**Hand-over note: visit to a dispensing-equipment supplier**

The customer supplies builders of small electronics assembly cells. It wants a dual-table benchtop glue dispensing machine: glue is laid on one table while the operator loads the other. The builders put it behind their own guards, so they need places to fix brackets without drilling.

- **Volume:** 300 a year. Price ex works about 2,400 US dollars. They compare quotes line by line.
- **Work:** trays of 210 x 300 mm (+0/-0.5), up to 90 mm high with their parts and up to 10 kg, spread over the tray. Glue must reach any point of a tray. Some boards carry charged cells, so the surface under a tray must not conduct.
- **Pace:** 120 trays an hour, with 25 s of gluing and 15 s of loading per tray, two shifts. Travel at 500 mm/s; beads repeat within 0.1 mm.
- **Glue:** 6 oz cartridges, 43.2 x 181.4 mm, with a female 1/4 NPT neck; Luer lock needles of several lengths. Glue pressure up to 7 bar; the cartridge's pressure side must hold 8 bar.
- **Extra tools:** builders may hang another 3 kg beside the needle.
- **Supplies:** 220 V, 350 W; filtered shop air at 4 to 7 bar.
- **Space:** 950 wide, 850 deep and 900 mm high, everything moving and all hoses included. Two people lift it in, so 80 kg at most.
- **Stopping:** on emergency stop or power loss nothing may drop and the glue must shut off. Releasing the stop button must start nothing.
- **Upkeep:** drips must not reach the tables' guides. Electrics must be reachable without taking tables or head off.

We assemble, mill and turn in-house. Nearby firms do castings, moulding, welding, sheet metal, printing, profiles, grinding, springs, coating, plastics machining and circuit boards.

The designer's answer:

## What the pace and the trays demand

One table gives 3600 / (25 + 15) = 90 trays an hour. With two, loading hides behind gluing. Changing tables costs about 1.5 s, so 3600 / 26.5 = 136.

The load cases are:
- a 12.5 kg table (10 kg of it tray) at 500 mm/s
- a 9 kg head, including the 3 kg extra tool
- a 5.2 kg vertical slide without power
- 8 bar around the cartridge

The moving masses are estimates.

## One head, two moving tables

| Layout | At the brief's limits | Verdict |
|---|---|---|
| Two heads | second valve, cartridge and vertical axis | too dear |
| Moving gantry, fixed tables | 12 kg beam + 9 kg head = 21 kg to accelerate; operator loads under a moving beam | loses |
| Fixed gantry, two moving tables | 12.5 kg per table; trays come out to the front | chosen |

Table travel is 350 mm, X 500 mm and Z 100 mm. The needle passes the plate's front edge by 21 mm and its rear edge by 8 mm. Across, it reaches x = ±250, and the trays end at ±243. It rises 103 mm above the plate.

## One belt drive, four times

| Drive | At 500 mm/s | Verdict |
|---|---|---|
| Ball screw, 10 mm lead | 3,000 rpm, where a stepper has little torque; a servo costs more | loses on price |
| Belt, 20 teeth of 3 mm | 60 mm a turn, 500 rpm | chosen |

A 1.2 N m stepper on a 9.55 mm pitch radius pulls 1200 / 9.55, or about 125 N. I count on half, 63 N, at 500 rpm. That gives a loaded table 63 / 12.5 = 5 m/s² before friction, so it reaches 500 mm/s in 25 mm.

The belts are set to 35 N a strand, to spare the motor shafts. Close to the motor, where one strand is short, a pull of about 40 N away from it can slacken that strand, so there the controller keeps to 2 m/s²: 12.5 x 2 = 25 N for a loaded table. A pull toward the motor adds to the shaft's load: 70 + 63 = 133 N at speed, 70 + 125 = 195 N in a stall against a buffer and up to 70 + 209 = 279 N as Z's brake closes. An ordinary motor of this size bears 75 N, so these are ordered with a 608 front bearing. With the belt 26 mm ahead of it and the rear bearing 40 mm behind, it takes 133 x 66 / 40 = 219 N at speed, against a dynamic rating of 3,450 N, and at most 279 x 66 / 40 = 460 N, against a static one of 1,370 N. The 8 mm shaft then sees 279 x 26 / 50 = 145 MPa; even plain S235 steel yields only at 235 MPa.

Only Z has a brake: 2 N m / 9.55 mm = 209 N against 51 N of slide and tool. A lead screw could do without it, but would be a second kind of drive to buy and stock. Two springs pull 13 N at the top and 35 N at the bottom, about the slide's own 22 N.

## Holding the head steady

The beam is an extruded box with two miniature rails on top and the belt in a trough behind. With 88 N at mid-span, a second moment of about 6.9 x 10⁵ mm⁴ and 708 mm of length, it sags 88 x 708³ / (48 x 69,000 x 6.9 x 10⁵) = 0.014 mm.

If all the weight hung at the needle, 165 mm ahead of the rails' middle, the moment would be 14.5 N m. Rails 33 mm apart turn that into 440 N, or 220 N a block. A single 15 mm rail would take it within its own width.

## Keeping glue off the table guides

Each table runs on one size 20 rail in a channel sunk in the deck. The saddle passes round both edges of a fixed cover, which overhangs the channel by 4 mm a side. Bellows would collect glue and wear. The side slot is 8 mm high, and the belt lies more than 20 mm behind it.

The plate is 10 mm phenolic laminate: it insulates, where aluminium would not. The same plate serves both tables, turned round. A polyurethane buffer stops a runaway table's 1.6 J in 6.3 mm.

## Cartridge and valve

The cartridge stands in an aluminium barrel. At its thinnest pressurised wall, 1.45 mm at the base seal, 8 bar gives 0.8 x 47.1 / (2 x 1.45) = 13 MPa. A relief valve opens at 8 bar. A stainless adapter screws into the neck and slides through the base, so glue touches neither barrel nor base.

The needle valve opens by air and closes by air and a spring. At 4 bar the piston lifts with 242 mm² x 0.4 = 97 N against 59 N of spring. Without air the spring still closes it with 46 N. The mount holds only the air half, so the glue half comes off for cleaning. Its four heights, 16.5 mm apart, suit different needles.

## Materials and processes at 300 a year

| Pieces | Material | Process | What it asks of the shape |
|---|---|---|---|
| Side members, planks, beds, covers, uprights, beam, front cover, Z housing, ears | 6063-T6 | extruded, milled, anodised | constant section; rail seats milled afterwards |
| Cross members, cheeks, end blocks, stops, top strip, saddles, carriage, mounts, slide, tool plate, beam and Z caps, idler forks, belt clamps, barrel holder, valve body | 6061-T6 | milled | corners for a 6 mm cutter, 3 mm in Z caps and valve mount |
| Console, pan, rear panel, shelf, sheet brackets | DC01 | laser, bend (the pan stays flat), powder coat | inner bend radius equal to thickness |
| End plates, Z cover, belt guard | 5052-H32 | laser | flat |
| Electrics plate, supply bracket, home flags | galvanised DX51D | laser; bracket and flags bent | no paint, so the plate earths |
| Fixture plates; corner locators | phenolic laminate; acetal | milled | threads 7 mm deep in laminate |
| Barrel, base, cap | 6061-T6 | turned, anodised | O-ring grooves |
| Adapter, nozzle, rod, valve cap, idler sleeves; fluid block | 303 stainless | turned, the rod also ground; milled | thread reliefs |
| Piston; guide sleeve | brass C360; phosphor bronze | turned | – |
| Springs; screen overlay; motion board | spring steel; PET; FR4 | coiled; laser; etched and placed | – |

Profiles repay their dies: the planks alone are 1,200 lengths a year. A cast-iron deck 8 mm thick would weigh 680 x 550 x 8 mm x 7.2 g/cm³ = 22 kg before any frame.

Bought in are rails, blocks, motors, drivers, pulleys, belts, bearings, buffers, hole plugs, drag chain, supply, screen, switches, regulators, solenoid and fittings.

## Stopping, cables and hoses

One stop-button contact cuts the rail that feeds relay coil, brake and solenoid. The drivers lose power, the brake closes and air shuts the valve, whatever the controller does. The relay holds itself, so only the start button restores power.

X and Z wiring rises inside the right upright. A drag chain takes the Z cables and three air tubes to the head. The solenoid sits outside the rear panel, so nothing exhausts among the electrics.

## Building and reaching it again

Frame and uprights come first, then the table units, beam and head. The electrics go in from below and are wired through the open deck. Console, planks, rear panel, covers, plates and valve follow. For service, the rear panel comes off and the planks draw out backwards, with tables and head in place. Under the left plank, two screws free the power supply's bracket, and its 24 V wires come loose at their far ends. Lifted 5 mm and moved 30 mm outward, the supply clears the table's motor and comes out at the rear. Dowels return the fixture plates and the valve to their places. The plugs over a plate's screws are pulled with a wood screw and replaced.

## Check against the brief

| Target | Verdict |
|---|---|
| Whole tray reached | met; 7 mm to spare across, the tightest direction |
| Tray 90 mm high | missed: it passes under the needle, which rises 103 mm; but the glue hose hangs only about 50 mm above the needle's tip, so low points close to taller parts, on either tray, are missed. Valve, hose and the tool plate's lower edge, now 72 mm above the tip, must go higher and the needle be longer, until only the needle hangs within 90 mm of its tip; the hose's path has to be worked out, and the longer needle's repeat and glue flow tested |
| 10 kg a table | met for drive and buffer; spread load sags the plate's rear about 0.1 mm |
| 3 kg extra tool | met; brake 209 N against 51 N, motor 63 N against 51 - 13 = 38 N at the top |
| 120 trays/h | met by calculation, 136 |
| 500 mm/s | to be tested; it needs half the motor's torque to be left at 500 rpm |
| Repeat within 0.1 mm; two shifts | missed for small trays: the locators stand 210 x 300 mm apart, so a tray 0.5 mm under size can shift 0.5 mm, and a full-size one has no clearance. Two sides need more room and a spring that pushes the tray into one corner; the machine's own repeat and two shifts are to be tested |
| Surface does not conduct | met; plastic plugs 2 mm thick close all eight counterbores of a plate. Without them, four screw heads would lie bare 2.2 mm below a tray, and a loose lead could touch metal through the four holes for the other table |
| Cartridge, Luer needles | met; 43.2 mm in a 44 mm bore, 17 + 181.4 = 198.4 mm of a 203 mm barrel; Luer lock under the valve |
| 7 bar glue, 8 bar barrel | strength met, 13 MPa where 6061-T6 yields at 276 MPa; 7 bar of glue is missed where the shop has less than 7 bar of air; leaks to be tested. Question to the buyer: is a booster wanted where the shop has less? |
| Air from 4 bar | met if seal friction stays under 97 - 59 = 38 N, which has to be measured |
| 220 V, 350 W | met; motors draw 8 A x 24 V = 192 W at most, the rest some 20 W; with about 15% lost in the supply, 250 W |
| 950 x 850 x 900 mm | met; about 830 x 770 x 815 with hoses |
| 80 kg | about 65 kg estimated; to be weighed |
| Stop and restart | met by the circuit; to be tested on each machine |
| Drips; access | met; covers overhang the channels by 4 mm a side; plugs, fuses and terminals open from above, and a failed power supply comes out at the rear. Screwed on from below, it would come out only with the pan, while some 65 kg is tipped or held up |
| Brackets without drilling | met; an 8 mm T-slot along each side |
| 2,400 dollars | not costed; every line has to be priced before release; belts, steppers and one shared drive serve it |

Weak spots still open:
- There are no encoders, so a lost step shows only at the next homing. The controller must check the home switches between trays; 30 - 26.5 = 3.5 s a tray is free for it.
- The needle can go down to 3 mm above the plate, but the corner locators stand 7 mm high. Programs must lift over them.
- All 10 kg at the plate's rear edge would bend it about 0.7 mm; the manual must ask for a spread load, as the brief does.
- About 18 N at the middle of a table cover takes up its 1 mm gap to the saddle. The cover must grow thicker, into the 9 mm free under the plate.
- The 11.5 mm slot beside the X belt's guard relies on the builder's own guards, which the manual must demand.
- The guides' only seals are their end wipers.

The model below still lacks the higher valve, the longer needle, the tray springs and the thicker covers. I will not release it until they are in; the booster stays open until the buyer answers.

design.py (build123d, millimetres) builds the pieces and their assembly, and ends with product, the parts list, where each made piece names the folder of its shop programs. Part 1 of 5:

FILE: design.py
"""Dual-table benchtop glue dispenser: one X-Z head on a fixed gantry over two independent Y tables."""

import functools
import math
from contextlib import contextmanager

from build123d import *

# x runs from the middle of the base, y from the deck's front edge, z from the floor; u is x from the middle of a Y unit or of the head.

# Screws: ISO 261 coarse threads, ISO 273 medium holes, heads to ISO 4762, 7380 and 10642; those of the drives, guides and fan go in with thread locker
PITCH = {3: 0.5, 4: 0.7, 5: 0.8, 6: 1.0}
CLEAR = {3: 3.4, 4: 4.5, 5: 5.5, 6: 6.6}
CAP_HEAD = {3: 5.5, 4: 7.0, 5: 8.5, 6: 10.0}
CAP_BORE = {3: 6.0, 4: 7.5, 5: 9.5, 6: 11.0}
BUTTON_HEAD = {3: (5.7, 1.65), 4: (7.6, 2.2)}
SUNK_HEAD = {size: 2.24 * size for size in PITCH}
KEY = {3: 2.5, 4: 3.0, 5: 4.0, 6: 5.0}
STANDOFF_HOLE, CLINCH_HOLE, CLINCH_BODY = {3: 4.2, 4: 7.1}, {3: 4.2, 4: 5.4}, {3: (6.3, 1.5), 4: (7.9, 2.0)}  # self-clinching standoffs and nuts
WASHER_T, SERRATED_T, TAG_T, TAG_L, NUT_H, PRESS = 0.8, 0.5, 0.8, 11, 3.2, 0.02  # M4 washers, ring terminal and nut; interference of pins
G18_D, G18_PITCH, G18_CORE = 9.73, 0.907, 8.8  # G1/8 pipe thread, ISO 228
DOWEL_D, DOWEL_IN, DOWEL_PLAY = 4, 5, 0.02  # ISO 2338 4 x 10, pressed half its length into one piece and sliding in the other
DOWEL_SLOT = 1  # a slot for the second dowel of a pair is so much longer than wide
DOWEL_DEEP = DOWEL_IN + 0.5  # of a blind hole or slot that a dowel slides into
LEAD_IN, MILL_R = 0.5, 3.2  # chamfer of seats; inside corner for a 6 mm cutter
BUSH_HOLE, DUCT_HOLE, BUSH_WALL = 12, 22, 1.2  # cable bushes

# Base
BASE_W, DECK_L, DECK_Z = 680, 550, 125
FOOT_H, PAN_T, SKIN_T = 20, 2, 1.5
BASE_Z = FOOT_H + PAN_T
SIDE_H, SIDE_L, SIDE_W = DECK_Z - BASE_Z, 563.5, 27
SIDE_WEB, LEDGE_W, LEDGE_T = 6, 44, 8
T_SLOT_AT, T_SLOT_W, T_SLOT_LIP, T_SLOT_ROOM, T_SLOT_DEEP = 14, 8, 3, 14, 9
CROSS_W, CROSS_T, CROSS_TOP, CROSS_Y, CROSS_SCREWS = 40, 20, 106, (75, 275, 415), (-10, 10)
CROSS_L = BASE_W - 2 * SIDE_WEB
PLANK_W, PLANK_X = 102.2, (-260.5, -51.7, 51.7, 260.5)  # seams of 1.2 mm and more take up the profiles' tolerance
PLANK_T, PLANK_LEG, PLANK_RIB = 3, 4, 10
PLANK_TONGUE, PLANK_STEP, PLANK_HEEL = 5, 1.6, 3.5  # its ends lie under the flanges of console and rear panel; with that panel off it draws out, and the electrics lie open
TAPE_T, TAPE_H, TAPE_SINK, TAPE_Z = 4, 5, 1.6, {-1: 6, 1: 13}  # sponge tape seals each seam, low in the left leg and high in the right
PAN_FRONT, PAN_SCREW_IN, PAN_SCREW_Y, FOOT_IN, FOOT_Y = -57.5, 20, (20, 190, 360, 530), 34, (50, 500)
REAR_SCREW_IN, REAR_SCREW_Z = 13.5, (26, 111)

# Console; places on its slope are (x, distance down from the slope's top edge)
CONSOLE_FLAT, CONSOLE_RUN, CONSOLE_ANGLE = 18, 70, 52
CONSOLE_FRONT = -CONSOLE_FLAT - CONSOLE_RUN
CONSOLE_NOSE = DECK_Z - CONSOLE_RUN * math.tan(math.radians(CONSOLE_ANGLE))
CHEEK_RIM = 4
CHEEK_T, CHEEK_TONGUE, CHEEK_SCREW_Z, CONSOLE_SCREW_Y = 16, 30, (47, 87), -72
CONSOLE_ROW = 56
STOP_AT, START_AT, FEED_AT, OVERLAY_AT = [(x, CONSOLE_ROW) for x in (-294, -220, 243, 0)]
SCREEN_AT = (0, 54.5)
BUTTON_HOLE, FEED_HOLE = 22.3, 16.2  # IEC 60947-5-1 D22 and D16
WINDOW, OVERLAY, OVERLAY_T = (112, 85), (166, 108), 0.5
SCREEN_STUDS = [(x, y) for x in (-70, 70) for y in (-38, 38)]

# Electrics in the base; plugs, fuses and mains terminals lie under the planks, not under the beds or a seam
TRAY_SIZE, TRAY_Y, TRAY_T, STANDOFF_L = (540, 430), 255, 2, 8
TRAY_Z = FOOT_H + STANDOFF_L + TRAY_T
TRAY_POSTS = [(x, y) for x in (-258, 258) for y in (55, 255, 455)]
TRAY_SCREWS = [(x, y) for x, y in TRAY_POSTS if y != TRAY_Y]
SUPPLY_AT, SUPPLY_SIZE, SUPPLY_HOLES = (-195, 345), (115, 215, 30), [(y, 15) for y in (-75, 75)]
SUPPLY_SIDE = SUPPLY_AT[0] - SUPPLY_SIZE[0] / 2, SUPPLY_AT[1]
SUPPLY_ANGLE, SUPPLY_FEET = (170, 17, 22), [(-10, y) for y in (-35, 35)]  # a key reaches these screws from above, between two cross members
DRIVER_AT, DRIVER_TURN = {"Y1": (78, 350), "Y2": (215, 350), "X": (78, 180), "Z": (215, 180)}, {"Y1": 0, "Y2": 180, "X": 0, "Z": 180}
DRIVER_SIZE, DRIVER_HOLES = (75.5, 118, 34), [(0, -56), (0, 56)]
BOARD_AT, BOARD_SIZE, BOARD_T, BOARD_HOLES = (-38, 160), (140, 100), 1.6, [(x, y) for x in (-65, 65) for y in (-45, 45)]
BOARD_Z = TRAY_Z - TRAY_T + STANDOFF_L
SOCKETS = {"X drive": (62, -27), "Z drive": (62, -9), "Y1 drive": (62, 9), "Y2 drive": (62, 27), "24 V": (-51, 42), "brake": (-37, 42), "solenoid": (-26, 42), "fan": (-16.5, 42), "relay": (-7, 42),
           "Y1 home": (6, 42), "Y2 home": (19, 42), "X home": (32, 42), "Z home": (45, 42), "buttons": (-38, -42), "screen": (0, -42), "USB": (24, -42)}
RELAY_AT, RELAY_HOLES, RELAY_PITCH, RELAY_ROW, RELAY_TOP = (-85, 345), [(-17.5, -25), (17.5, 25)], 8.5, 16, 38
STRIP_AT, STRIP_HOLES, STRIP_PITCH = (-15, 345), [(0, -36), (0, 36)], 10
FUSES_AT, FUSES_HOLES, FUSES_PITCH = (-25, 449), [(-46, 0), (46, 0)], 13
SOLENOID_AT, SOLENOID_HOLES, SOLENOID_OUTLETS, SOLENOID_EXHAUSTS = (-47.5, 66), [(-8, -9), (8, -9)], (9.5, -9.5), (-16, 16)  # outside on the rear panel: no air is let out among the electrics
SOLENOID_PLUG, SOLENOID_BUSH = (57, 26, 16), (-80, 92)
INLET_AT, INLET_CUT, INLET_SCREWS = (-250, 66), (27.5, 47.5), (-20, 20)  # IEC 60320 C14
FAN_AT, FAN_SIZE, FAN_HOLES = (70, 64), 60, [(x, z) for x in (-25, 25) for z in (-25, 25)]
EARTH_AT, USB_AT, FRAME_EARTH = (-205, 50), (255, 66), (36, 470)

# Guides: width, height, waist, hole pitch, hole, counterbore and its depth; then the block
RAIL_20 = dict(w=20, h=17.5, waist=14.6, pitch=60, screw=5, hole=6, bore=9.5, sink=8.5, top=30, gap=4.6, block_w=44, block_l=77.5, steel_l=50.5, along=36, across=32, deep=6)
RAIL_15 = dict(w=15, h=10, waist=12.6, pitch=40, screw=3, hole=3.5, bore=6, sink=4.5, top=16, gap=4, block_w=32, block_l=42.1, steel_l=26.7, along=20, across=25, deep=4)
Y_RAIL_L, X_RAIL_L, Z_RAIL_L = 520, 688, 200
Y_BLOCKS, X_BLOCKS, Z_BLOCKS = (-39.5, 39.5), (-30.5, 30.5), (-21.5, 21.5)
# Polyurethane buffers of 80 and 245 N/mm: a long one stops a loaded table from full speed, 1.6 J, in 6.3 mm, and the head in 5.3 mm; two short ones stop the loaded slide in 2 mm, above the plate.
BUFFER_D, LONG_BUFFER, SHORT_BUFFER, BUFFER_STUD, BUFFER_GAP = 15, 20, 8, 10, 0.5

# Belt drive, the same on all axes; z from the motor's face, x from the motor toward the idler
MOTOR_S, MOTOR_L, MOTOR_PILOT, MOTOR_FLANGE, MOTOR_SHAFT = 56.4, 56, 38.1, 5, 8  # NEMA 23
MOTOR_SHAFT_L, Z_SHAFT_L = 30, 25  # the shafts go right through their pulleys
BRAKE_L = 40  # springs close the Z motor's brake without power: 2 N m hold 209 N, and the slide with 3 kg on it weighs 51 N
MOTOR_HOLES = [(a * 23.57, b * 23.57) for a in (-1, 1) for b in (-1, 1)]
MOTOR_NM, WALL = 1.2, 6
BELT_PITCH, TEETH, BELT_BACK, BELT_LAND, BELT_TOOTH = 3, 20, 0.8, 0.38, 1.15
PULLEY_R = TEETH * BELT_PITCH / math.tau
WIDE, NARROW = 15, 10
PULLEY_GAP, HUB_L, RIM_T, RIM_D, BELT_PLAY = 4, 7.5, 1.2, 23, 1.3
RIM_Z = PULLEY_GAP + HUB_L
BEARING_BORE, BEARING_D, BEARING_W = 5, 13, 4  # 695 bearings
SLEEVE_D, SLEEVE_BORE, SLEEVE_FLANGE, SLEEVE_PROUD = BEARING_BORE + 0.006, 3.2, 7.5, 0.5  # m5 in the bearings
FORK_W, FORK_CHEEK, FORK_NOSE, FORK_THROAT, FORK_END, FORK_SCREWS, FORK_SLOT = 24, 5, 8, 14, 28, [(21, -7), (21, 7)], 8
FORK_H, FORK_PLAY, FORK_LEAD = {WIDE: 30, NARROW: 25}, 0.06, 1  # as high as its axle screw is long
CLAMP_L, CLAMP_T, CLAMP_EDGE, CLAMP_SCREW_X, HANGER_T, HANGER_EDGE, HANGER_SCREWS = 40, 6, 5.5, (-15, 15), 7, 6.5, (-6, 6)
HANGER_OFF, RIB_W = PULLEY_R + BELT_BACK, 0.9
SWITCH_W, SWITCH_H, SWITCH_FOOT, SWITCH_HOLES = 9, 17, 3, (-9.5, 9.5)
FLAG_W, FLAG_H, FLAG_T, FLAG_FOOT, FLAG_HOLES = 16, 21, 1, 11.5, [(-4.5, 8), (4.5, 8)]

# Y units; z from the underside of the bed
Y_UNIT_X, Y_FRONT, Y_TRAVEL, Y_POSE = {"Y1": -156, "Y2": 156}, 100, 350, {"Y1": 204, "Y2": 216}
BED_W, BED_H, BED_WALL, BED_SEAT, BED_SCREW_U = 104, 39, 4, 8, (-41, 41)  # the slot under the cover is 8 mm, and the belt lies over 20 mm behind it (ISO 13857)
Y_RAIL_U, Y_BELT_U, Y_MOTOR_Y, Y_CENTRES, Y_SWITCH_U, Y_SWITCH_Y = -14, 21, 516, 468, -42.5, 94
Y_CABLE_HOLE = (-39, 122)
Y_COVER_W, Y_COVER_TOP, Y_COVER_T, Y_COVER_BEAD = 112, 54, 3, 7
END_T, END_PLAY, END_SCREW_U, Y_BUFFER_U = 12, 0.7, (-36, 36), 40
END_PLATE_T, END_PLATE_SCREWS = 2, [(-41, 37), (41, 37)]
COVER_PORTS = [(side * (Y_COVER_W - Y_COVER_BEAD) / 2, Y_COVER_TOP - Y_COVER_BEAD / 2) for side in (-1, 1)]
SADDLE_Z = BED_SEAT + RAIL_20["top"]
SADDLE_W, SADDLE_H, SADDLE_T, SADDLE_GAP, SADDLE_SINK, SADDLE_FRONT = 160, 25, 8, 120, 3, -88
SADDLE_WEB = Y_FRONT - END_T - BUFFER_GAP - LONG_BUFFER  # to each side of the blocks' middle
SADDLE_GROOVE, SADDLE_RELIEF, FLAG_POCKET = 8, 2, 24  # for the bed's walls and the flag's foot
PLATE_W, PLATE_L, PLATE_T, PLATE_INBOARD, PLATE_BEHIND = 230, 320, 10, 18, 73
PLATE_AHEAD = 24  # of the blocks' middle: the stroke takes the needle over the plate's whole depth
PLATE_HOLES_W, PLATE_HOLES_L = 147, 110
PLATE_SCREWS = [(a * PLATE_HOLES_W / 2, b * PLATE_HOLES_L / 2) for a in (-1, 1) for b in (-1, 1)]
PLATE_DOWELS = [(a * PLATE_HOLES_W / 2, 0) for a in (-1, 1)]
PLATE_PLUG_T = 2  # plastic plugs close all counterbores, for nothing under a tray may conduct
LOCATOR_L, LOCATOR_W, LOCATOR_H, LOCATOR_HOLES = 26, 10, 7, [(5, 5), (18, 5), (5, 18)]
LOCATOR_RELIEF, LOCATOR_LEAD = 3.5, 1  # room for a tray's square corner, and a lead-in for its edges

# Gantry
BEAM_Y, BEAM_Z, BEAM_D, BEAM_H = 445, 366, 100, 72
POST_X, POST_W, POST_NECK = 338, 28, 12
POST_OUT = POST_X + POST_W
POST_VOID, POST_CABLE_HOLE = (6, 47, 81), (509, 67)
POST_BOLTS, POST_DOWELS, POST_DOWEL_D = [(y, z) for y in (458, 534) for z in (45, 90)], [(476, 90), (476, 45)], 6
BEAM_L = 2 * (POST_OUT - POST_NECK)
BOX_D, BOX_SEAT, BOX_WALL, BOX_ROOF, REAR_WALL_H = 62, 50, 4, 43, 60
BEAM_BOLTS = [(y, z) for y in (18, 54) for z in (8, 38)]
BEAM_DOWEL, BEAM_DOWEL_IN = (36, 8), 8
X_RAIL_Y, X_MOTOR_X, X_MOTOR_Z, X_CENTRES = (21, 54), 300, 31, 600
X_SWITCH_X, X_SWITCH_Z, X_CABLE_X, NOTCH_R = -288, 53, 345, 6.5
GUARD_L, GUARD_SLOT, GUARD_SCREWS, GUARD_PITCH, GUARD_HOLE = BEAM_L - 2, 11.5, 6, 124, 3.2  # no 12 mm finger passes the slot between rail and guard
X_TRAVEL, X_POSE = 500, -60
X_STOP, X_STOP_LEG, X_STOP_FOOT, X_STOP_SCREWS, X_BUFFER_Z = (38, 16, 29), 12, 9, [(18, 0), (31, 0)], 22
FASCIA_T, FASCIA_LIP, FASCIA_SCREWS = 3, 7.5, [(side * 361, z) for side in (-1, 1) for z in (380, 422)]
FASCIA_SCALLOP = (265, 66, 4)  # middle, chord and depth of the relief in the lip
CAP_H, CAP_SCREW_X, CAP_SCREW_Y, CAP_STRIP_SCREW = 16, 360.5, (468, 490, 512, 534), (344, 452)
TOP_STRIP_Y, TOP_STRIP_W, TOP_STRIP_T, TOP_STRIP_Z, TOP_STRIP_L = 444, 53, 4, 451, 699
SHELF_X, SHELF_T, SHELF_SCREW_X, SHELF_SCREW_Z = (-215, 312), 2, (-180, 25, 230), 418

# Drag chain, 15 x 30 inside
CHAIN_PITCH, CHAIN_H, CHAIN_W, CHAIN_R, CHAIN_Y, CHAIN_START, CHAIN_END_U = 30, 21, 40, 63, 502, 280, -10
CHAIN_LEAF, CHAIN_BACK, CHAIN_PIN, CHAIN_FOOT, CHAIN_SCREWS = 2.4, 2.5, 5, 27, (15, 23)
CHAIN_LINKS, CHAIN_AT_REST, CHAIN_BEND = 27, 10, 30  # the first ten links never leave the shelf
CHAIN_Z = TOP_STRIP_Z + CHAIN_H / 2

# Head
HEAD_W, HOUSING_D, HOUSING_Y, HOUSING_Z, HOUSING_H = 90, 62, 424, 306, 259
HOUSING_SIDE, HOUSING_EDGE, HOUSING_CAP_T = 6, 4, 8
HOUSING_CAP_SCREWS = [(side * (HEAD_W - HOUSING_SIDE) / 2, y) for side in (-1, 1) for y in (-8, -38)]
Z_COVER_W, Z_COVER_T, Z_COVER_SCREW_U = 65, 3, (-20.5, 20.5)
CARRIAGE_Z = BEAM_Z + BOX_SEAT + RAIL_15["top"]
CARRIAGE_T, CARRIAGE_REAR, TONGUE_T, TONGUE_END = 13, 520, 6, 450
MOUNT_T, MOUNT_Z, MOUNT_TOP_SCREWS, MOUNT_SCREWS = 16, 370, (-33, -11, 11, 33), [(u, z) for u in (-35, 35) for z in (380, 414)]
MOUNT_TOP_DOWELS, MOUNT_DOWELS = (-22, 22), [(-35, 397), (35, 397)]
X_HANGER_NECK, X_HANGER_Y, X_HANGER_SCREWS = 18, (509, 517), [(-4.5, 513), (4.5, 513)]  # the neck rises between the rear blocks
Z_TRAVEL, Z_BELOW, SLIDE_Z = 100, 34, 426
Z_RAIL_U, Z_SEAT, Z_BELT_U, Z_MOTOR_Z, Z_CENTRES, Z_BUFFER_U = 22, 7, -12, 537, 198, (-30.5, 30.5)
Z_RAIL_Z = SLIDE_Z - Z_BELOW + Z_TRAVEL / 2
Z_SWITCH_U, Z_SWITCH_Z, Z_CLAMP_OFF, Z_FLAG_OFF = -15, 502, -15, 14
Z_FLAG_SINK = 1  # the flag stands in a pocket, so that its tip passes over the switch's screws
Z_CABLE_HOLE = (-15, 477)
SLIDE_W, SLIDE_H, SLIDE_T, SLIDE_Y, SLIDE_SINK = 76, 86, 8, 392, 4
SLIDE_TAIL = HOUSING_Z + BUFFER_GAP + SHORT_BUFFER - (SLIDE_Z - Z_BELOW)  # its buffers meet the housing's caps just past each end of the stroke
SLIDE_TOP = HOUSING_Z + HOUSING_H - BUFFER_GAP - LONG_BUFFER - (SLIDE_Z - Z_BELOW + Z_TRAVEL)
SPRING_U, SPRING_TOP, SPRING_OFF, SPRING_POST_D, SPRING_EDGE = (-12, 12), 559, -71, 6, 6
# Two springs of 0.11 N/mm take the filled slide's 22 N off the motor: they pull 13 N at the top and 35 N at the bottom.
Z_SPRING = dict(wire=1.1, outer=13, active_coils=80, free_length=108, initial_tension=4, fitted_length=SPRING_TOP - SLIDE_Z - SPRING_OFF - SPRING_POST_D, ends="hooks")
EAR_H, EAR_IN, EAR_OUT, EAR_HEAD_T = 80, 33.5, 47, 15
EAR_FOOT_IN, EAR_FOOT_T, EAR_SCREWS, EAR_DOWELS = 22, 8, [(27.5, -20), (27.5, 20)], [(27.5, -33), (27.5, 33)]
TOOL_W, TOOL_H, TOOL_T, TOOL_Y, TOOL_TOP, TOOL_CORNER = 96, 180, 8, 338, 468, 4
TOOL_HOLE_U, TOOL_HOLE_Z = 42, (30, 10, -10, -30)  # from the slide's middle
VALVE_HOLE_U, VALVE_HOLE_Z, VALVE_HOLE_PITCH, VALVE_HOLE_ROWS = (-17.5, 17.5), 305.5, 16.5, 4
VALVE_DOWEL_Z = VALVE_HOLE_Z - VALVE_HOLE_PITCH / 2
HOOD_T, HOOD_U, HOOD_REAR = 2, (-45, 20), 524
HOOD_Z = CHAIN_Z + 2 * CHAIN_R - CHAIN_H / 2
HOOD_LOW, HOOD_TAB, HOOD_SCREWS = 528, 42, [(35, 536), (35, 554)]

# Barrel for a 6 oz Semco cartridge, 43.2 x 181.4 with a 1/4 NPT neck; to change it, hose and cap come off, and it is pushed up by its outlet
BARREL_U, BARREL_Y, BARREL_Z, BARREL_D, BARREL_L = -45, 302, 433, 50, 203
BARREL_BORE, BARREL_THREAD, BARREL_PITCH, BASE_FLANGE, BASE_PLUG = 44, 46, 1.5, 9, 12
CARTRIDGE_D, CARTRIDGE_L, NPT_D, NPT_PITCH, NPT_L = 43.2, 181.4, 13.72, 1.411, 11  # 1/4 NPT, ASME B1.20.1
OUTLET_D, OUTLET_PLAY, OUTLET_COLLAR, OUTLET_FLATS, OUTLET_BORE, OUTLET_GROOVE = 18, 0.1, (24, 5), 21, 7, (14.7, 2.6, 6)
LID_D, LID_H, LID_TOP, RELIEF_AT = 55, 31, 8, (15, 8)
BRACKET_W, BRACKET_FRONT, BRACKET_T, BRACKET_Z, BRACKET_PLAY, CUP_FLOOR, THUMB_L = 58, 271, 8, (424, 529), 0.2, 2, 12
BAR_W, BAR_T, BAR_SCREWS, BRACKET_SCREW_U = 52, 8, [(-33, 441), (-33, 460)], (-21, 21)

# Needle valve; z from the joint between air body and fluid block
VALVE_S, VALVE_CORNER, VALVE_Z, BODY_H, BLOCK_H, AIR_PORT_Z, INLET_Z = 25, 1.5, 306, 62, 28, (22, 48), -11
VALVE_MOUNT, VALVE_MOUNT_Z, VALVE_MOUNT_ROWS = (47, 8, 35), 282, (VALVE_HOLE_Z, VALVE_HOLE_Z - VALVE_HOLE_PITCH)
VALVE_Y = TOOL_Y - VALVE_MOUNT[1] - VALVE_S / 2
VALVE_BACK, VALVE_TIE = [(-6.5, 13.5), (6.5, 13.5)], [(x, y) for x in (-9, 9) for y in (-9, 9)]  # the mount holds the air body alone, so the fluid block comes off for cleaning
VALVE_TONGUE, VALVE_RELIEF = (22, 19), 1
BORE_D, BORE_FLOOR, PLUG_D, PLUG_L, PISTON_Z, PISTON_H, STEM_H, STROKE = 18, 18, 20, 7, 30, 8, 8, 2
ROD_D, ROD_END, ROD_IN, ROD_HOLE, GLAND_D, GLAND_W = 4, 3, 6, 4.5, 7.5, 2.8  # O-rings 4 x 2, squeezed 12 %
GUIDE_D, GUIDE_UP, GUIDE_DOWN, WEEP_D, WEEP_Z = 10, 6.5, 2.5, 2, 3.5  # the guide sleeve centres the fluid block on the body; what passes a seal leaves by the weep hole
CHAMBER_D, CHAMBER_Z, SEAT_Z, SEAT_HOLE, SEAT_D, NOZZLE_THREAD, NOZZLE_TAP = 7.5, (-19, -7), -14, 2.5, 3.3, 10, 7.5
# The spring gives 46 N shut and 59 N open: it closes against 7 bar of glue and the seals without air, and 4 bar, 97 N, lifts it.
VALVE_SPRING = dict(wire=1.4, outer=12, active_coils=5, free_length=24, fitted_length=BODY_H - PLUG_L - PISTON_Z - PISTON_H, ends="closed")
PLUG_FLANGE, NOZZLE_COLLAR, NOZZLE_STEM, NEEDLE_TIP = (24, 3), (13, 6.5), (9, 18), -90
PLUG_FLATS, NOZZLE_FLATS = 22, 11
LUER_D, LUER_L, LUER_TAPER, LUER_THREAD = 4.0, 9.6, 0.06, 7.8  # ISO 80369-7 Luer lock
ADAPTER_STUD, ADAPTER_HEX, LUER_IN = (6, 6), 4, 6.5

# Regulators and air fittings
REGULATOR_X, REGULATOR_Y, REGULATOR_Z, REGULATOR_S, REGULATOR_PORT, REGULATOR_NECK = 394, 490, (234, 142), 40, -15, 32
ANGLE_T, ANGLE_W, ANGLE_H, ANGLE_SCREWS = 3, 48, 30, [(-17, 22), (17, 22)]
UNION_AT, UNION_L, UNION_EAR = (453, 393), 40, (11, -4)
HAND_VALVE_L, CAP_TUBE_RISE, CAP_TUBE_R, CAP_TUBE_BEND, CAP_TUBE_RUN = 42, 16, 50, 41, 8
FITTING_H, FITTING_GRIP, ELBOW_H, ELBOW_L, ELBOW_SWING, COLLAR_H, HOSE_FITTING_H = 10, 8, 12, 16, 25, 2.5, 22
HOSE_D, HOSE_GRIP, HOSE_LEADS, HOSE_WAY = 8, 10, (45, 61), [(-119, 276, 347), (-149, 161, 223), (-10, 176, 263)]


# ---------------------------------------------------------------- features

UP, DOWN, LEFT, RIGHT, FRONT, REAR = (0, 0, 1), (0, 0, -1), (-1, 0, 0), (1, 0, 0), (0, -1, 0), (0, 1, 0)
CUT = Mode.SUBTRACT
TURNS = {UP: (0, 0, 0), DOWN: (180, 0, 0), RIGHT: (0, 90, 0), LEFT: (0, -90, 0), REAR: (-90, 0, 0), FRONT: (90, 0, 0)}


def on(side, level, spots):
    """Places on the face that looks to that side; a spot is the two other coordinates, in the order x, y, z."""
    axis = [abs(v) for v in side].index(1)
    return [Location((*spot[:axis], level, *spot[axis:]), TURNS[side]) for spot in spots]


def in_a_row(count, pitch):
    return [(k - (count - 1) / 2) * pitch for k in range(count)]


def about(centre, spots):
    return [(centre[0] + a, centre[1] + b) for a, b in spots]


def slab(x, y, z, mode=Mode.ADD):
    """A block between two x, two y and two z."""
    with Locations((min(x), min(y), min(z))):
        Box(abs(x[1] - x[0]), abs(y[1] - y[0]), abs(z[1] - z[0]), align=Align.MIN, mode=mode)


def span(size):
    return -size / 2, size / 2


def boss(d, z0, z1, places=(Location(),), mode=Mode.ADD):
    with Locations(*[place * Pos(0, 0, (z0 + z1) / 2) for place in places]):
        Cylinder(d / 2, abs(z1 - z0), mode=mode)


def drilled(places, d, depth):
    boss(d, -depth, 0, places, CUT)


def tapped(places, size, depth, blind=True):
    """A thread at its major diameter; a blind one is drilled three pitches deeper."""
    drilled(places, size, depth)
    if blind:
        drilled(places, size - PITCH[size], depth + 3 * PITCH[size])


def counterbored(places, size, depth, sink=None):
    drilled(places, CLEAR[size], depth)
    drilled(places, CAP_BORE[size], sink or sunk(size))


def sunk(size):
    """Depth of a counterbore that hides a socket head."""
    return size + 0.2


def coned(places, d, mouth):
    with Locations(*places):
        Cone(d / 2, mouth / 2, (mouth - d) / 2, align=(Align.CENTER, Align.CENTER, Align.MAX), mode=CUT)


def countersunk(places, size, depth):
    drilled(places, CLEAR[size], depth)
    coned(places, CLEAR[size], SUNK_HEAD[size])


def seat(places, d, depth, lead=LEAD_IN):
    """A bore that locates something, with its lead-in."""
    drilled(places, d, depth)
    coned(places, d, d + 2 * lead)


def gland(places, d, depth, lead=0.4):
    """A bore that an O-ring is pushed into, over a lead-in of 30 degrees."""
    drilled(places, d, depth)
    with Locations(*places):
        Cone(d / 2, d / 2 + lead, lead / math.tan(math.radians(30)), align=(Align.CENTER, Align.CENTER, Align.MAX), mode=CUT)


def dowel_seats(places):
    seat(places, DOWEL_D - PRESS, DOWEL_IN)


def dowel_holes(places, depth=DOWEL_DEEP):
    seat(places, DOWEL_D + DOWEL_PLAY, depth)


def hole_and_slot(places, d, depth):
    """Takes a pair of dowels: a round hole locates on the first, and a slot that points at it lets the second hold only the angle."""
    hole, slot = places
    seat([hole], d + DOWEL_PLAY, depth)
    plane = Plane(slot.position, hole.position - slot.position, Plane(slot).z_dir)
    with BuildSketch(plane.offset(-LEAD_IN)) as throat:
        SlotCenterToCenter(DOWEL_SLOT, d + DOWEL_PLAY)
    extrude(throat.sketch, LEAD_IN - depth, mode=CUT)
    extrude(throat.sketch, LEAD_IN, taper=-45, mode=CUT)


def slotted(places, centres, width, depth):
    with BuildSketch(*[Plane(place) for place in places]) as slots:
        SlotCenterToCenter(centres, width)
    extrude(slots.sketch, -depth, mode=CUT)


def section(plane, outline, way, length, voids=(), mode=Mode.ADD):
    """An outline drawn out along a straight line."""
    with BuildSketch(plane) as face:
        Polygon(*outline, align=None)
        for void in voids:
            Polygon(*void, align=None, mode=CUT)
    extrude(face.sketch, length, dir=way, mode=mode)


def mirrored(half):
    return half + [(-a, b) for a, b in reversed(half)]


def turned(outline, mode=Mode.ADD):
    """An outline of (radius, z) turned about z."""
    with BuildSketch(Plane.XZ) as face:
        Polygon(*outline, align=None)
    revolve(face.sketch, Axis.Z, mode=mode)


def hexagon(flats, z0, z1, mode=Mode.ADD):
    with BuildSketch(Plane.XY.offset(z0)) as face:
        RegularPolygon(flats / 2, 6, major_radius=False)
    extrude(face.sketch, z1 - z0, mode=mode)


def inset(line, t):
    """The same polyline t further to its left."""
    ways = [(Vector(*b) - Vector(*a)).normalized() for a, b in zip(line, line[1:])]
    lefts = [Vector(-way.Y, way.X) for way in ways]
    pairs = zip([lefts[0]] + lefts, lefts + [lefts[-1]])
    return [tuple(Vector(*point) + (a + b) * (t / (1 + a.dot(b))))[:2] for point, (a, b) in zip(line, pairs)]


def folded(plane, outside, t, way, length):
    """Sheet of thickness t, bent to the left at each corner of its outside with an inner radius of t."""
    inside = inset(outside, t)
    with BuildSketch(plane) as face:
        with BuildLine():
            FilletPolyline(*outside, radius=2 * t)
            FilletPolyline(*inside, radius=t)
            Line(outside[0], inside[0])
            Line(outside[-1], inside[-1])
        make_face()
    extrude(face.sketch, length, dir=way)


def handed(hand):
    """Turns the right-hand piece in the making into the left-hand one."""
    if hand < 0:
        mirror(about=Plane.YZ, mode=Mode.REPLACE)


def rail_holes(rail, length):
    return in_a_row(int((length - 12) // rail["pitch"]) + 1, rail["pitch"])


def block_holes(rail, blocks):
    return [(block + a * rail["along"] / 2, b * rail["across"] / 2) for block in blocks for a in (-1, 1) for b in (-1, 1)]


def belt_middle(width):
    return RIM_Z + RIM_T + (width + BELT_PLAY) / 2


def pulley_length(width):
    return width + BELT_PLAY + 2 * RIM_T


def clamp_screws(width):
    return [(x, side * (width / 2 + 2.5)) for x in CLAMP_SCREW_X for side in (-1, 1)]


def drive_holes(frame, centres):
    """The motor's seat and the slots for the idler's fork, in the wall that carries a belt drive."""
    outside = frame * Rot(180, 0, 0)
    seat([outside], MOTOR_PILOT + 0.1, WALL)
    tapped([outside * Pos(*spot) for spot in MOTOR_HOLES], 4, WALL, blind=False)
    slotted([outside * Pos(centres + x, y) for x, y in FORK_SCREWS], FORK_SLOT, CLEAR[4], WALL)


def slope(x, down):
    """A place on the console's sloping face."""
    return Pos(x, -CONSOLE_FLAT, DECK_Z) * Rot(CONSOLE_ANGLE, 0, 0) * Pos(0, -down, 0)


Y_DRIVE = Location(Plane((Y_BELT_U, Y_MOTOR_Y, 0), FRONT, UP))
X_DRIVE = Location(Plane((X_MOTOR_X, BEAM_D, X_MOTOR_Z), LEFT, FRONT))
Z_DRIVE = Location(Plane((Z_BELT_U, 0, Z_MOTOR_Z - HOUSING_Z), DOWN, FRONT))
X_BELT_Y = BEAM_Y + BEAM_D - belt_middle(WIDE)
X_HANGER_Z = BEAM_Z + X_MOTOR_Z + HANGER_OFF
CONSOLE_LINE = [(0, DECK_Z), (-CONSOLE_FLAT, DECK_Z), (CONSOLE_FRONT, CONSOLE_NOSE), (CONSOLE_FRONT, BASE_Z - SKIN_T), (PAN_FRONT - 0.5, BASE_Z - SKIN_T)]
CONSOLE_SCREW_IN = (CHEEK_RIM + CHEEK_T) / 2 + 0.5


# ---------------------------------------------------------------- base


def side_section():
    top, slot = SIDE_H, T_SLOT_AT
    lip, floor, mouth, room = top - T_SLOT_LIP, top - T_SLOT_DEEP, T_SLOT_W / 2, T_SLOT_ROOM / 2
    head = CROSS_TOP - BASE_Z
    outline = [(0, 0), (LEDGE_W, 0), (LEDGE_W, LEDGE_T), (SIDE_WEB, LEDGE_T), (SIDE_WEB, head), (SIDE_W, head), (SIDE_W, top), (slot + mouth, top), (slot + mouth, lip),
               (slot + room, lip), (slot + room, floor), (slot - room, floor), (slot - room, lip), (slot - mouth, lip), (slot - mouth, top), (0, top)]
    return [(-a, z) for a, z in outline]


def side_member(hand):
    """Origin at the lower front corner of the outer face."""
    low = lambda spots: about((0, -BASE_Z), spots)
    with BuildPart() as side:
        section(Plane.XZ, side_section(), REAR, SIDE_L)
        slab((-SIDE_W, 0), (DECK_L, SIDE_L), (SIDE_H - T_SLOT_LIP, SIDE_H), CUT)  # step for the rear panel's flange
        countersunk(on(RIGHT, 0, low([(y + off, CROSS_TOP - CROSS_T / 2) for y in CROSS_Y for off in CROSS_SCREWS])), 6, SIDE_WEB)
        countersunk(on(RIGHT, 0, low([(CHEEK_TONGUE / 2, z) for z in CHEEK_SCREW_Z])), 5, SIDE_WEB)
        drilled(on(RIGHT, 0, low(POST_BOLTS)), CLEAR[6], SIDE_WEB)
        hole_and_slot(on(RIGHT, 0, low(POST_DOWELS)), POST_DOWEL_D, SIDE_WEB)
        drilled(on(RIGHT, 0, low([POST_CABLE_HOLE])), DUCT_HOLE, SIDE_WEB)
        tapped(on(DOWN, 0, [(-PAN_SCREW_IN, y) for y in PAN_SCREW_Y]), 4, LEDGE_T, blind=False)
        tapped(on(DOWN, 0, [(-FOOT_IN, y) for y in FOOT_Y]), 6, LEDGE_T, blind=False)
        if hand < 0:
            tapped(on(DOWN, 0, [(-FRAME_EARTH[0], FRAME_EARTH[1])]), 4, LEDGE_T, blind=False)  # the frame's earth screw
        tapped(on(REAR, SIDE_L, [(-REAR_SCREW_IN, z - BASE_Z) for z in REAR_SCREW_Z]), 4, 10)
        handed(hand)
    return side.part


def make_left_side_member():
    return side_member(-1)


def make_right_side_member():
    return side_member(1)


def make_cross_member():
    with BuildPart() as bar:
        slab(span(CROSS_L), span(CROSS_W), (-CROSS_T, 0))
        tapped(on(UP, 0, [(x + u, 0) for x in Y_UNIT_X.values() for u in BED_SCREW_U]), 4, 12)
        for side in (LEFT, RIGHT):
            tapped(on(side, side[0] * CROSS_L / 2, [(y, -CROSS_T / 2) for y in CROSS_SCREWS]), 6, 16)
    return bar.part


PLANK_H = DECK_Z - CROSS_TOP
PLANK_SCREW_Z = REAR_SCREW_Z[1]


def plank_section():
    edge, under = PLANK_W / 2, PLANK_H - PLANK_T

    def half(side):
        low, high = [TAPE_Z[side] + z for z in span(TAPE_H + 1)]
        groove = [(edge, low), (edge - TAPE_SINK, low), (edge - TAPE_SINK, high), (edge, high)]
        return [(side * x, z) for x, z in [(PLANK_RIB / 2, 0), (PLANK_RIB / 2, under), (edge - PLANK_LEG, under), (edge - PLANK_LEG, 0), (edge, 0), *groove, (edge, PLANK_H)]]

    return half(1) + half(-1)[::-1]


PLANK_STEPS = [((-PLANK_TONGUE, 0.3), PLANK_STEP), ((DECK_L - 0.3, SIDE_L), PLANK_STEP), ((SIDE_L - PLANK_HEEL, SIDE_L), PLANK_T)]


def make_deck_plank():
    with BuildPart() as plank:
        section(Plane.XZ.offset(PLANK_TONGUE), plank_section(), REAR, PLANK_TONGUE + SIDE_L)
        for length, deep in PLANK_STEPS:
            slab(span(PLANK_W), length, (PLANK_H - deep, PLANK_H), CUT)
        tapped(on(REAR, SIDE_L, [(0, PLANK_SCREW_Z - CROSS_TOP)]), 4, 10)
    return plank.part


def make_deck_seal():
    """Drawn as it is sold, before the seam squeezes it."""
    with BuildPart() as tape:
        slab(span(TAPE_T), (0, DECK_L), span(TAPE_H))
    return tape.part


def cheek(hand):
    """Closes an end of the console and carries it; origin on the outer face, under the deck's front edge."""
    rim = [*CONSOLE_LINE[:3], (CONSOLE_FRONT, BASE_Z), (0, BASE_Z)]
    spigot = [*inset(CONSOLE_LINE, SKIN_T)[:4], (0, BASE_Z)]
    with BuildPart() as plate:
        with BuildSketch(Plane.YZ):
            Polygon(*about((0, -BASE_Z), rim), align=None)
        extrude(amount=CHEEK_RIM, dir=LEFT)
        with BuildSketch(Plane.YZ) as inner:
            Polygon(*about((0, -BASE_Z), spigot), align=None)
            fillet(inner.vertices().filter_by_position(Axis.X, CONSOLE_FRONT, -1), 2 * SKIN_T)
        extrude(amount=CHEEK_T, dir=LEFT)
        with BuildSketch(Plane.YZ.offset(-SIDE_WEB)) as tongue:
            low, high = LEDGE_T + MILL_R, CROSS_TOP - BASE_Z - MILL_R
            Polygon((-5, low - 5), (0, low - 5), (0, low), (CHEEK_TONGUE, low), (CHEEK_TONGUE, high), (0, high), (0, high + 5), (-5, high + 5), align=None)
            fillet(tongue.vertices().group_by(Axis.X)[1].sort_by(Axis.Y)[1:3], MILL_R)
        extrude(amount=CHEEK_T - SIDE_WEB, dir=LEFT)
        tapped(on(LEFT, -CHEEK_T, [(CHEEK_TONGUE / 2, z - BASE_Z) for z in CHEEK_SCREW_Z]), 5, CHEEK_T - SIDE_WEB, blind=False)
        tapped(on(DOWN, 0, [(-CONSOLE_SCREW_IN, CONSOLE_SCREW_Y)]), 4, 8)
        handed(hand)
    return plate.part


def make_left_cheek():
    return cheek(-1)


def make_right_cheek():
    return cheek(1)


def make_console():
    """Origin under the middle of the deck's front edge, on the floor."""
    width = BASE_W - 2 * CHEEK_RIM - 0.6
    with BuildPart() as console:
        folded(Plane.YZ.offset(-width / 2), CONSOLE_LINE, SKIN_T, RIGHT, width)
        drilled([slope(*STOP_AT), slope(*START_AT)], BUTTON_HOLE, SKIN_T)
        drilled([slope(*FEED_AT)], FEED_HOLE, SKIN_T)
        drilled([slope(*SCREEN_AT) * Pos(*spot) for spot in SCREEN_STUDS], 3, SKIN_T)
        with BuildSketch(Plane(slope(*SCREEN_AT))):
            RectangleRounded(WINDOW[0] + 3, WINDOW[1] + 3, 1)
        extrude(amount=-SKIN_T, mode=CUT)
        drilled(on(UP, BASE_Z, [(x, CONSOLE_SCREW_Y) for x in span(BASE_W - 2 * CONSOLE_SCREW_IN)]), CLEAR[4], SKIN_T)
    return console.part


def make_screen_overlay():
    with BuildPart() as film:
        with BuildSketch():
            RectangleRounded(*OVERLAY, 4)
            with Locations((0, OVERLAY_AT[1] - SCREEN_AT[1])):
                Rectangle(*WINDOW, mode=CUT)
        extrude(amount=OVERLAY_T)
    return film.part


PAN_SCREWS = [(x, y) for x in span(BASE_W - 2 * PAN_SCREW_IN) for y in PAN_SCREW_Y]


def make_bottom_pan():
    with BuildPart() as pan:
        slab(span(BASE_W), (PAN_FRONT, SIDE_L - 0.3), (0, PAN_T))
        drilled(on(UP, PAN_T, PAN_SCREWS), CLEAR[4], PAN_T)
        drilled(on(UP, PAN_T, [(x, y) for x in span(BASE_W - 2 * FOOT_IN) for y in FOOT_Y]), CLEAR[6], PAN_T)
        drilled(on(UP, PAN_T, TRAY_POSTS), STANDOFF_HOLE[4], PAN_T)
        slotted(on(UP, PAN_T, [(x * 70, y * 10) for x in range(-2, 3) for y in range(-1, 3)]), 50, 4, PAN_T)  # air inlet
    return pan.part


TRAY_NUTS = [spot for at, holes in [*[(at, DRIVER_HOLES) for at in DRIVER_AT.values()], (SUPPLY_SIDE, SUPPLY_FEET), (RELAY_AT, RELAY_HOLES), (STRIP_AT, STRIP_HOLES), (FUSES_AT, FUSES_HOLES)] for spot in about(at, holes)]


def make_mounting_plate():
    here = lambda spots: on(UP, 0, about((0, -TRAY_Y), spots))
    with BuildPart() as plate:
        with BuildSketch():
            RectangleRounded(*TRAY_SIZE, 5)
        extrude(amount=-TRAY_T)
        drilled(here(TRAY_SCREWS), CLEAR[4], TRAY_T)
        drilled(here(about(BOARD_AT, BOARD_HOLES)), STANDOFF_HOLE[3], TRAY_T)
        drilled(here(TRAY_NUTS), CLINCH_HOLE[4], TRAY_T)
    return plate.part


def make_supply_bracket():
    """Holds the power supply by its side; origin at that side's lower edge, in the middle."""
    long, wide, high = SUPPLY_ANGLE
    with BuildPart() as bracket:
        folded(Plane.XZ.offset(long / 2), [(-wide, 0), (0, 0), (0, high)], TRAY_T, REAR, long)
        drilled(on(UP, TRAY_T, SUPPLY_FEET), CLEAR[4], TRAY_T)
        drilled(on(RIGHT, 0, SUPPLY_HOLES), CLEAR[4], TRAY_T)
    return bracket.part


REAR_SCREWS = [(x, z) for x in span(BASE_W - 2 * REAR_SCREW_IN) for z in REAR_SCREW_Z] + [(x, PLANK_SCREW_Z) for x in PLANK_X]


def make_rear_panel():
    """Origin on the inner face, in the middle, on the floor."""
    outside = lambda spots: on(REAR, SKIN_T, spots)
    with BuildPart() as panel:
        folded(Plane.YZ.offset(-BASE_W / 2), [(SKIN_T, FOOT_H), (SKIN_T, DECK_Z), (DECK_L - SIDE_L + 0.3, DECK_Z)], SKIN_T, RIGHT, BASE_W)
        drilled(outside(REAR_SCREWS + about(FAN_AT, FAN_HOLES)), CLEAR[4], SKIN_T)
        drilled(outside([EARTH_AT]), 4, SKIN_T)
        drilled(outside(about(INLET_AT, [(x, 0) for x in INLET_SCREWS]) + about(SOLENOID_AT, SOLENOID_HOLES)), CLEAR[3], SKIN_T)
        drilled(outside([USB_AT]), BUTTON_HOLE, SKIN_T)
        drilled(outside([SOLENOID_BUSH]), BUSH_HOLE, SKIN_T)
        with BuildSketch(Plane.XZ):
            with Locations(INLET_AT):
                RectangleRounded(*INLET_CUT, 1)
            for row in range(-3, 4):  # fan grille
                with Locations((FAN_AT[0], FAN_AT[1] + 7 * row)):
                    SlotOverall(round(2 * math.sqrt(27**2 - (7 * row) ** 2)), 4.5)
        extrude(amount=-SKIN_T, mode=CUT)
    return panel.part


def make_motion_board():
    with BuildPart() as board:
        slab(span(BOARD_SIZE[0]), span(BOARD_SIZE[1]), (0, BOARD_T))
        drilled(on(UP, BOARD_T, BOARD_HOLES), 3.2, BOARD_T)
    return board.part


# ---------------------------------------------------------------- belt drives


def sleeve_length(width):
    return pulley_length(width) + 2 * SLEEVE_PROUD


def idler_fork(width):
    """Origin on the idler's axis, in the face that slides on the wall; the axle screw draws the cheeks onto the idler's sleeve."""
    gap, high = sleeve_length(width) + FORK_PLAY, FORK_H[width]
    with BuildPart() as fork:
        with BuildSketch(Plane.XZ) as outline:
            with Locations((-FORK_NOSE, 0)):
                Rectangle(FORK_NOSE + FORK_END, high, align=Align.MIN)
            with Locations((0, FORK_CHEEK + gap / 2)):
                RectangleRounded(2 * FORK_THROAT, gap, MILL_R, mode=CUT)
            chamfer(outline.vertices().group_by(Axis.X)[0].sort_by(Axis.Y)[1:3], FORK_LEAD)
        extrude(amount=FORK_W / 2, both=True)
        countersunk(on(DOWN, 0, [(0, 0)]), 3, FORK_CHEEK)
        tapped(on(UP, high, [(0, 0)]), 3, high - FORK_CHEEK - gap, blind=False)
        tapped(on(DOWN, 0, FORK_SCREWS), 4, 7.5)
        tapped(on(RIGHT, FORK_END, [(0, belt_middle(width) - WALL)]), 4, FORK_END - FORK_THROAT, blind=False)
    return fork.part


def idler_sleeve(width):
    """Both bearings are pressed on it, the first up to its flange, and it stands proud of each; origin on the flange's outer face."""
    r, bore, long = SLEEVE_D / 2, SLEEVE_BORE / 2, sleeve_length(width)
    with BuildPart() as sleeve:
        turned([(bore, 0), (SLEEVE_FLANGE / 2, 0), (SLEEVE_FLANGE / 2, SLEEVE_PROUD), (r, SLEEVE_PROUD), (r, long - 0.3), (r - 0.3, long), (bore, long)])
    return sleeve.part


def make_wide_idler_sleeve():
    return idler_sleeve(WIDE)


def make_narrow_idler_sleeve():
    return idler_sleeve(NARROW)


def make_wide_idler_fork():
    return idler_fork(WIDE)


def make_narrow_idler_fork():
    return idler_fork(NARROW)


def toothed_plate(width):
    """Its ribs stand between the teeth of both ends of an HTD 3M belt; origin in the floor of the grooves."""
    with BuildPart() as plate:
        slab(span(CLAMP_L), span(width + 2 * CLAMP_EDGE), (-CLAMP_T, 0))
        with GridLocations(BELT_PITCH, 1, CLAMP_L // BELT_PITCH, 1):
            Box(RIB_W, width, BELT_TOOTH, align=(Align.CENTER, Align.CENTER, Align.MIN))
        tapped(on(UP, 0, clamp_screws(width)), 3, CLAMP_T, blind=False)
    return plate.part


def make_wide_toothed_plate():
    return toothed_plate(WIDE)


def make_narrow_toothed_plate():
    return toothed_plate(NARROW)


Y_HANGER_REACH = SADDLE_Z - belt_middle(WIDE)
Z_HANGER_REACH = HOUSING_Y - SLIDE_Y - belt_middle(NARROW)


def belt_hanger(width, reach):
    """Presses on the belt's back at z = 0 and meets its carriage at y = -reach."""
    with BuildPart() as hanger:
        slab(span(CLAMP_L), (-reach, width / 2 + HANGER_EDGE), (0, HANGER_T))
        counterbored(on(UP, HANGER_T, clamp_screws(width)), 3, HANGER_T)
        tapped(on(FRONT, -reach, [(x, HANGER_T / 2) for x in HANGER_SCREWS]), 4, 10)
    return hanger.part


def make_y_belt_hanger():
    return belt_hanger(WIDE, Y_HANGER_REACH)


def make_z_belt_hanger():
    return belt_hanger(NARROW, Z_HANGER_REACH)


def make_x_belt_hanger():
    high, (front, rear) = CARRIAGE_Z - X_HANGER_Z, [y - X_BELT_Y for y in X_HANGER_Y]
    with BuildPart() as hanger:
        slab(span(CLAMP_L), (front, WIDE / 2 + CLAMP_EDGE), (0, HANGER_T))
        slab(span(X_HANGER_NECK), (front, rear), (0, high))
        drilled(on(UP, HANGER_T, clamp_screws(WIDE)), CLEAR[3], HANGER_T)
        tapped(on(UP, high, about((0, -X_BELT_Y), X_HANGER_SCREWS)), 4, 9)
        tapped(on(LEFT, -CLAMP_L / 2, [(y, BEAM_Z + X_SWITCH_Z - X_HANGER_Z - z) for y, z in FLAG_HOLES]), 3, 6.5)
    return hanger.part


def make_home_flag():
    with BuildPart() as flag:
        folded(Plane.YZ.offset(-FLAG_W / 2), [(-FLAG_T / 2, FLAG_H), (-FLAG_T / 2, 0), (FLAG_FOOT, 0)], FLAG_T, RIGHT, FLAG_W)
        drilled(on(UP, FLAG_T, FLAG_HOLES), CLEAR[3], FLAG_T)
    return flag.part


# ---------------------------------------------------------------- Y units

Y_PAD = (Y_RAIL_U - RAIL_20["w"] / 2 - 3, Y_RAIL_U + RAIL_20["w"] / 2 - 1)


def bed_section():
    out, inner = BED_W / 2, BED_W / 2 - BED_WALL
    pad = [(Y_PAD[1], WALL), (Y_PAD[1], BED_SEAT + 1), (Y_PAD[0], BED_SEAT + 1), (Y_PAD[0], WALL)]
    return [(-out, 0), (out, 0), (out, BED_H), (inner, BED_H), (inner, WALL), *pad, (-inner, WALL), (-inner, BED_H), (-out, BED_H)]

def make_y_bed():
    with BuildPart() as bed:
        section(Plane.XZ, bed_section(), REAR, DECK_L)
        slab((Y_RAIL_U - RAIL_20["w"] / 2, Y_PAD[1]), (0, DECK_L), (BED_SEAT, BED_H), CUT)  # rail seat with its shoulder
        tapped(on(UP, BED_SEAT, [(Y_RAIL_U, DECK_L / 2 + y) for y in rail_holes(RAIL_20, Y_RAIL_L)]), 5, BED_SEAT, blind=False)
        countersunk(on(UP, WALL, [(u, y) for u in BED_SCREW_U for y in CROSS_Y]), 4, WALL)
        countersunk(on(DOWN, 0, [(u, y) for u in END_SCREW_U for y in (END_T / 2, DECK_L - END_T / 2)]), 4, WALL)
        tapped(on(DOWN, 0, [(Y_SWITCH_U, Y_SWITCH_Y + y) for y in SWITCH_HOLES]), 3, WALL, blind=False)
        drilled(on(DOWN, 0, [Y_CABLE_HOLE]), BUSH_HOLE, WALL)
        drive_holes(Y_DRIVE, Y_CENTRES)
    return bed.part


def make_y_end_block():
    with BuildPart() as block:
        with BuildSketch(Plane.XZ):
            with Locations((0, WALL)):
                Rectangle(BED_W - 2 * BED_WALL - 2 * END_PLAY, Y_COVER_TOP - Y_COVER_T - WALL, align=(Align.CENTER, Align.MIN))
            with Locations((sum(Y_PAD) / 2, WALL)):  # clears the rail's pad
                RectangleRounded(Y_PAD[1] - Y_PAD[0] + 6, 9, MILL_R, mode=CUT)
        extrude(amount=END_T, dir=REAR)
        tapped(on(FRONT, 0, END_PLATE_SCREWS), 4, END_T, blind=False)
        counterbored(on(FRONT, 0, [(Y_BELT_U, belt_middle(WIDE))]), 4, END_T)
        tapped(on(DOWN, WALL, [(u, END_T / 2) for u in END_SCREW_U]), 4, 11.5)
    return block.part


def make_y_end_plate():
    low = DECK_Z - CROSS_TOP
    with BuildPart() as plate:
        with BuildSketch(Plane.XZ):
            with Locations((0, (low + Y_COVER_TOP) / 2)):
                RectangleRounded(Y_COVER_W, Y_COVER_TOP - low, 1)
        extrude(amount=END_PLATE_T)
        drilled(on(FRONT, -END_PLATE_T, END_PLATE_SCREWS), CLEAR[4], END_PLATE_T)
        drilled(on(FRONT, -END_PLATE_T, COVER_PORTS), CLEAR[3], END_PLATE_T)
    return plate.part


def y_cover_section():
    edge = Y_COVER_W / 2
    return mirrored([(edge - 0.5, 0), (edge, -0.5), (edge, -Y_COVER_BEAD), (edge - Y_COVER_BEAD, -Y_COVER_BEAD), (edge - Y_COVER_BEAD, -Y_COVER_T)])


def make_y_cover():
    with BuildPart() as cover:
        section(Plane.XZ, y_cover_section(), REAR, DECK_L)
        for side, y in ((FRONT, 0), (REAR, DECK_L)):
            tapped(on(side, y, about((0, -Y_COVER_TOP), COVER_PORTS)), 3, 7)
    return cover.part


SADDLE_BLOCK_SCREWS = [(Y_RAIL_U + u, y) for y, u in block_holes(RAIL_20, Y_BLOCKS)]
SADDLE_HANGER_SCREWS = [(Y_BELT_U + HANGER_OFF + HANGER_T / 2, y) for y in HANGER_SCREWS]


SADDLE_BUFFERS = [place for side in (FRONT, REAR) for place in on(side, side[1] * SADDLE_WEB, [(Y_BUFFER_U, SADDLE_T / 2)])]
SADDLE_DOWELS = on(UP, SADDLE_H, about((0, -PLATE_AHEAD), PLATE_DOWELS))


def make_saddle():
    """Origin on the guide blocks, midway between them; its two posts reach forward beside the cover."""
    length, wall = (SADDLE_FRONT, SADDLE_WEB), (BED_W - BED_WALL) / 2
    with BuildPart() as saddle:
        slab(span(SADDLE_W), length, (0, SADDLE_H))
        slab(span(SADDLE_GAP), length, (SADDLE_T, SADDLE_H), CUT)  # the cover passes through here
        with BuildSketch():
            with Locations((0, -SADDLE_WEB)):
                RectangleRounded(SADDLE_GAP, SADDLE_WEB, 8.5, align=(Align.CENTER, Align.MAX))
        extrude(amount=SADDLE_T, mode=CUT)
        with BuildSketch():
            with Locations((-wall, 0), (wall, 0)):
                Rectangle(SADDLE_GROOVE, -2 * SADDLE_FRONT)
            with Locations((-wall - SADDLE_GROOVE / 2, 0)):
                RectangleRounded(FLAG_POCKET, FLAG_POCKET, MILL_R, align=(Align.MIN, Align.CENTER))
        extrude(amount=SADDLE_RELIEF, mode=CUT)
        counterbored(on(UP, SADDLE_T, SADDLE_BLOCK_SCREWS), 5, SADDLE_T, SADDLE_SINK)
        counterbored(on(UP, SADDLE_T, SADDLE_HANGER_SCREWS), 4, SADDLE_T)
        tapped(on(DOWN, SADDLE_RELIEF, [(Y_SWITCH_U + u, y) for y, u in FLAG_HOLES]), 3, SADDLE_T - SADDLE_RELIEF, blind=False)
        tapped(SADDLE_BUFFERS, 4, BUFFER_STUD + 1.5)
        tapped(on(UP, SADDLE_H, about((0, -PLATE_AHEAD), PLATE_SCREWS)), 4, 12)
        dowel_seats(SADDLE_DOWELS)
    return saddle.part


def locator_places():
    corners = [(-1, -1), (1, -1), (1, 1), (-1, 1)]
    return [Location((a * PLATE_W / 2, b * PLATE_L / 2, PLATE_T), (0, 0, 90 * k)) for k, (a, b) in enumerate(corners)]


def make_fixture_plate():
    """Two hole patterns let the same plate serve the left table, turned round."""
    with BuildPart() as plate:
        slab(span(PLATE_W), span(PLATE_L), (0, PLATE_T))
        for y in (-PLATE_BEHIND, PLATE_BEHIND):
            counterbored(on(UP, PLATE_T, about((PLATE_INBOARD, y), PLATE_SCREWS)), 4, PLATE_T, sunk(4) + PLATE_PLUG_T)
            hole_and_slot(on(DOWN, 0, about((PLATE_INBOARD, y), PLATE_DOWELS)), DOWEL_D, DOWEL_DEEP)
        tapped([place * Pos(*spot) for place in locator_places() for spot in LOCATOR_HOLES], 3, 7)
    return plate.part


def make_corner_locator():
    corner = (LOCATOR_W, LOCATOR_W)
    with BuildPart() as locator:
        with BuildSketch():
            Polygon((0, 0), (LOCATOR_L, 0), (LOCATOR_L, LOCATOR_W), corner, (LOCATOR_W, LOCATOR_L), (0, LOCATOR_L), align=None)
        extrude(amount=LOCATOR_H)
        chamfer(locator.edges().group_by(Axis.Z)[-1].sort_by_distance((*corner, LOCATOR_H))[:2], LOCATOR_LEAD)
        drilled(on(UP, LOCATOR_H, [corner]), LOCATOR_RELIEF, LOCATOR_H)
        counterbored(on(UP, LOCATOR_H, LOCATOR_HOLES), 3, LOCATOR_H)
    return locator.part


# ---------------------------------------------------------------- gantry

POST_H = BEAM_Z + BEAM_H - BASE_Z


def upright_section():
    """Outline and the void in which the wiring rises."""
    wall, y0, y1 = POST_VOID
    out = POST_W - POST_NECK
    return [(0, 0), (POST_W, 0), (POST_W, BEAM_D), (0, BEAM_D)], [(wall, y0), (out, y0), (out, y1), (wall, y1)]
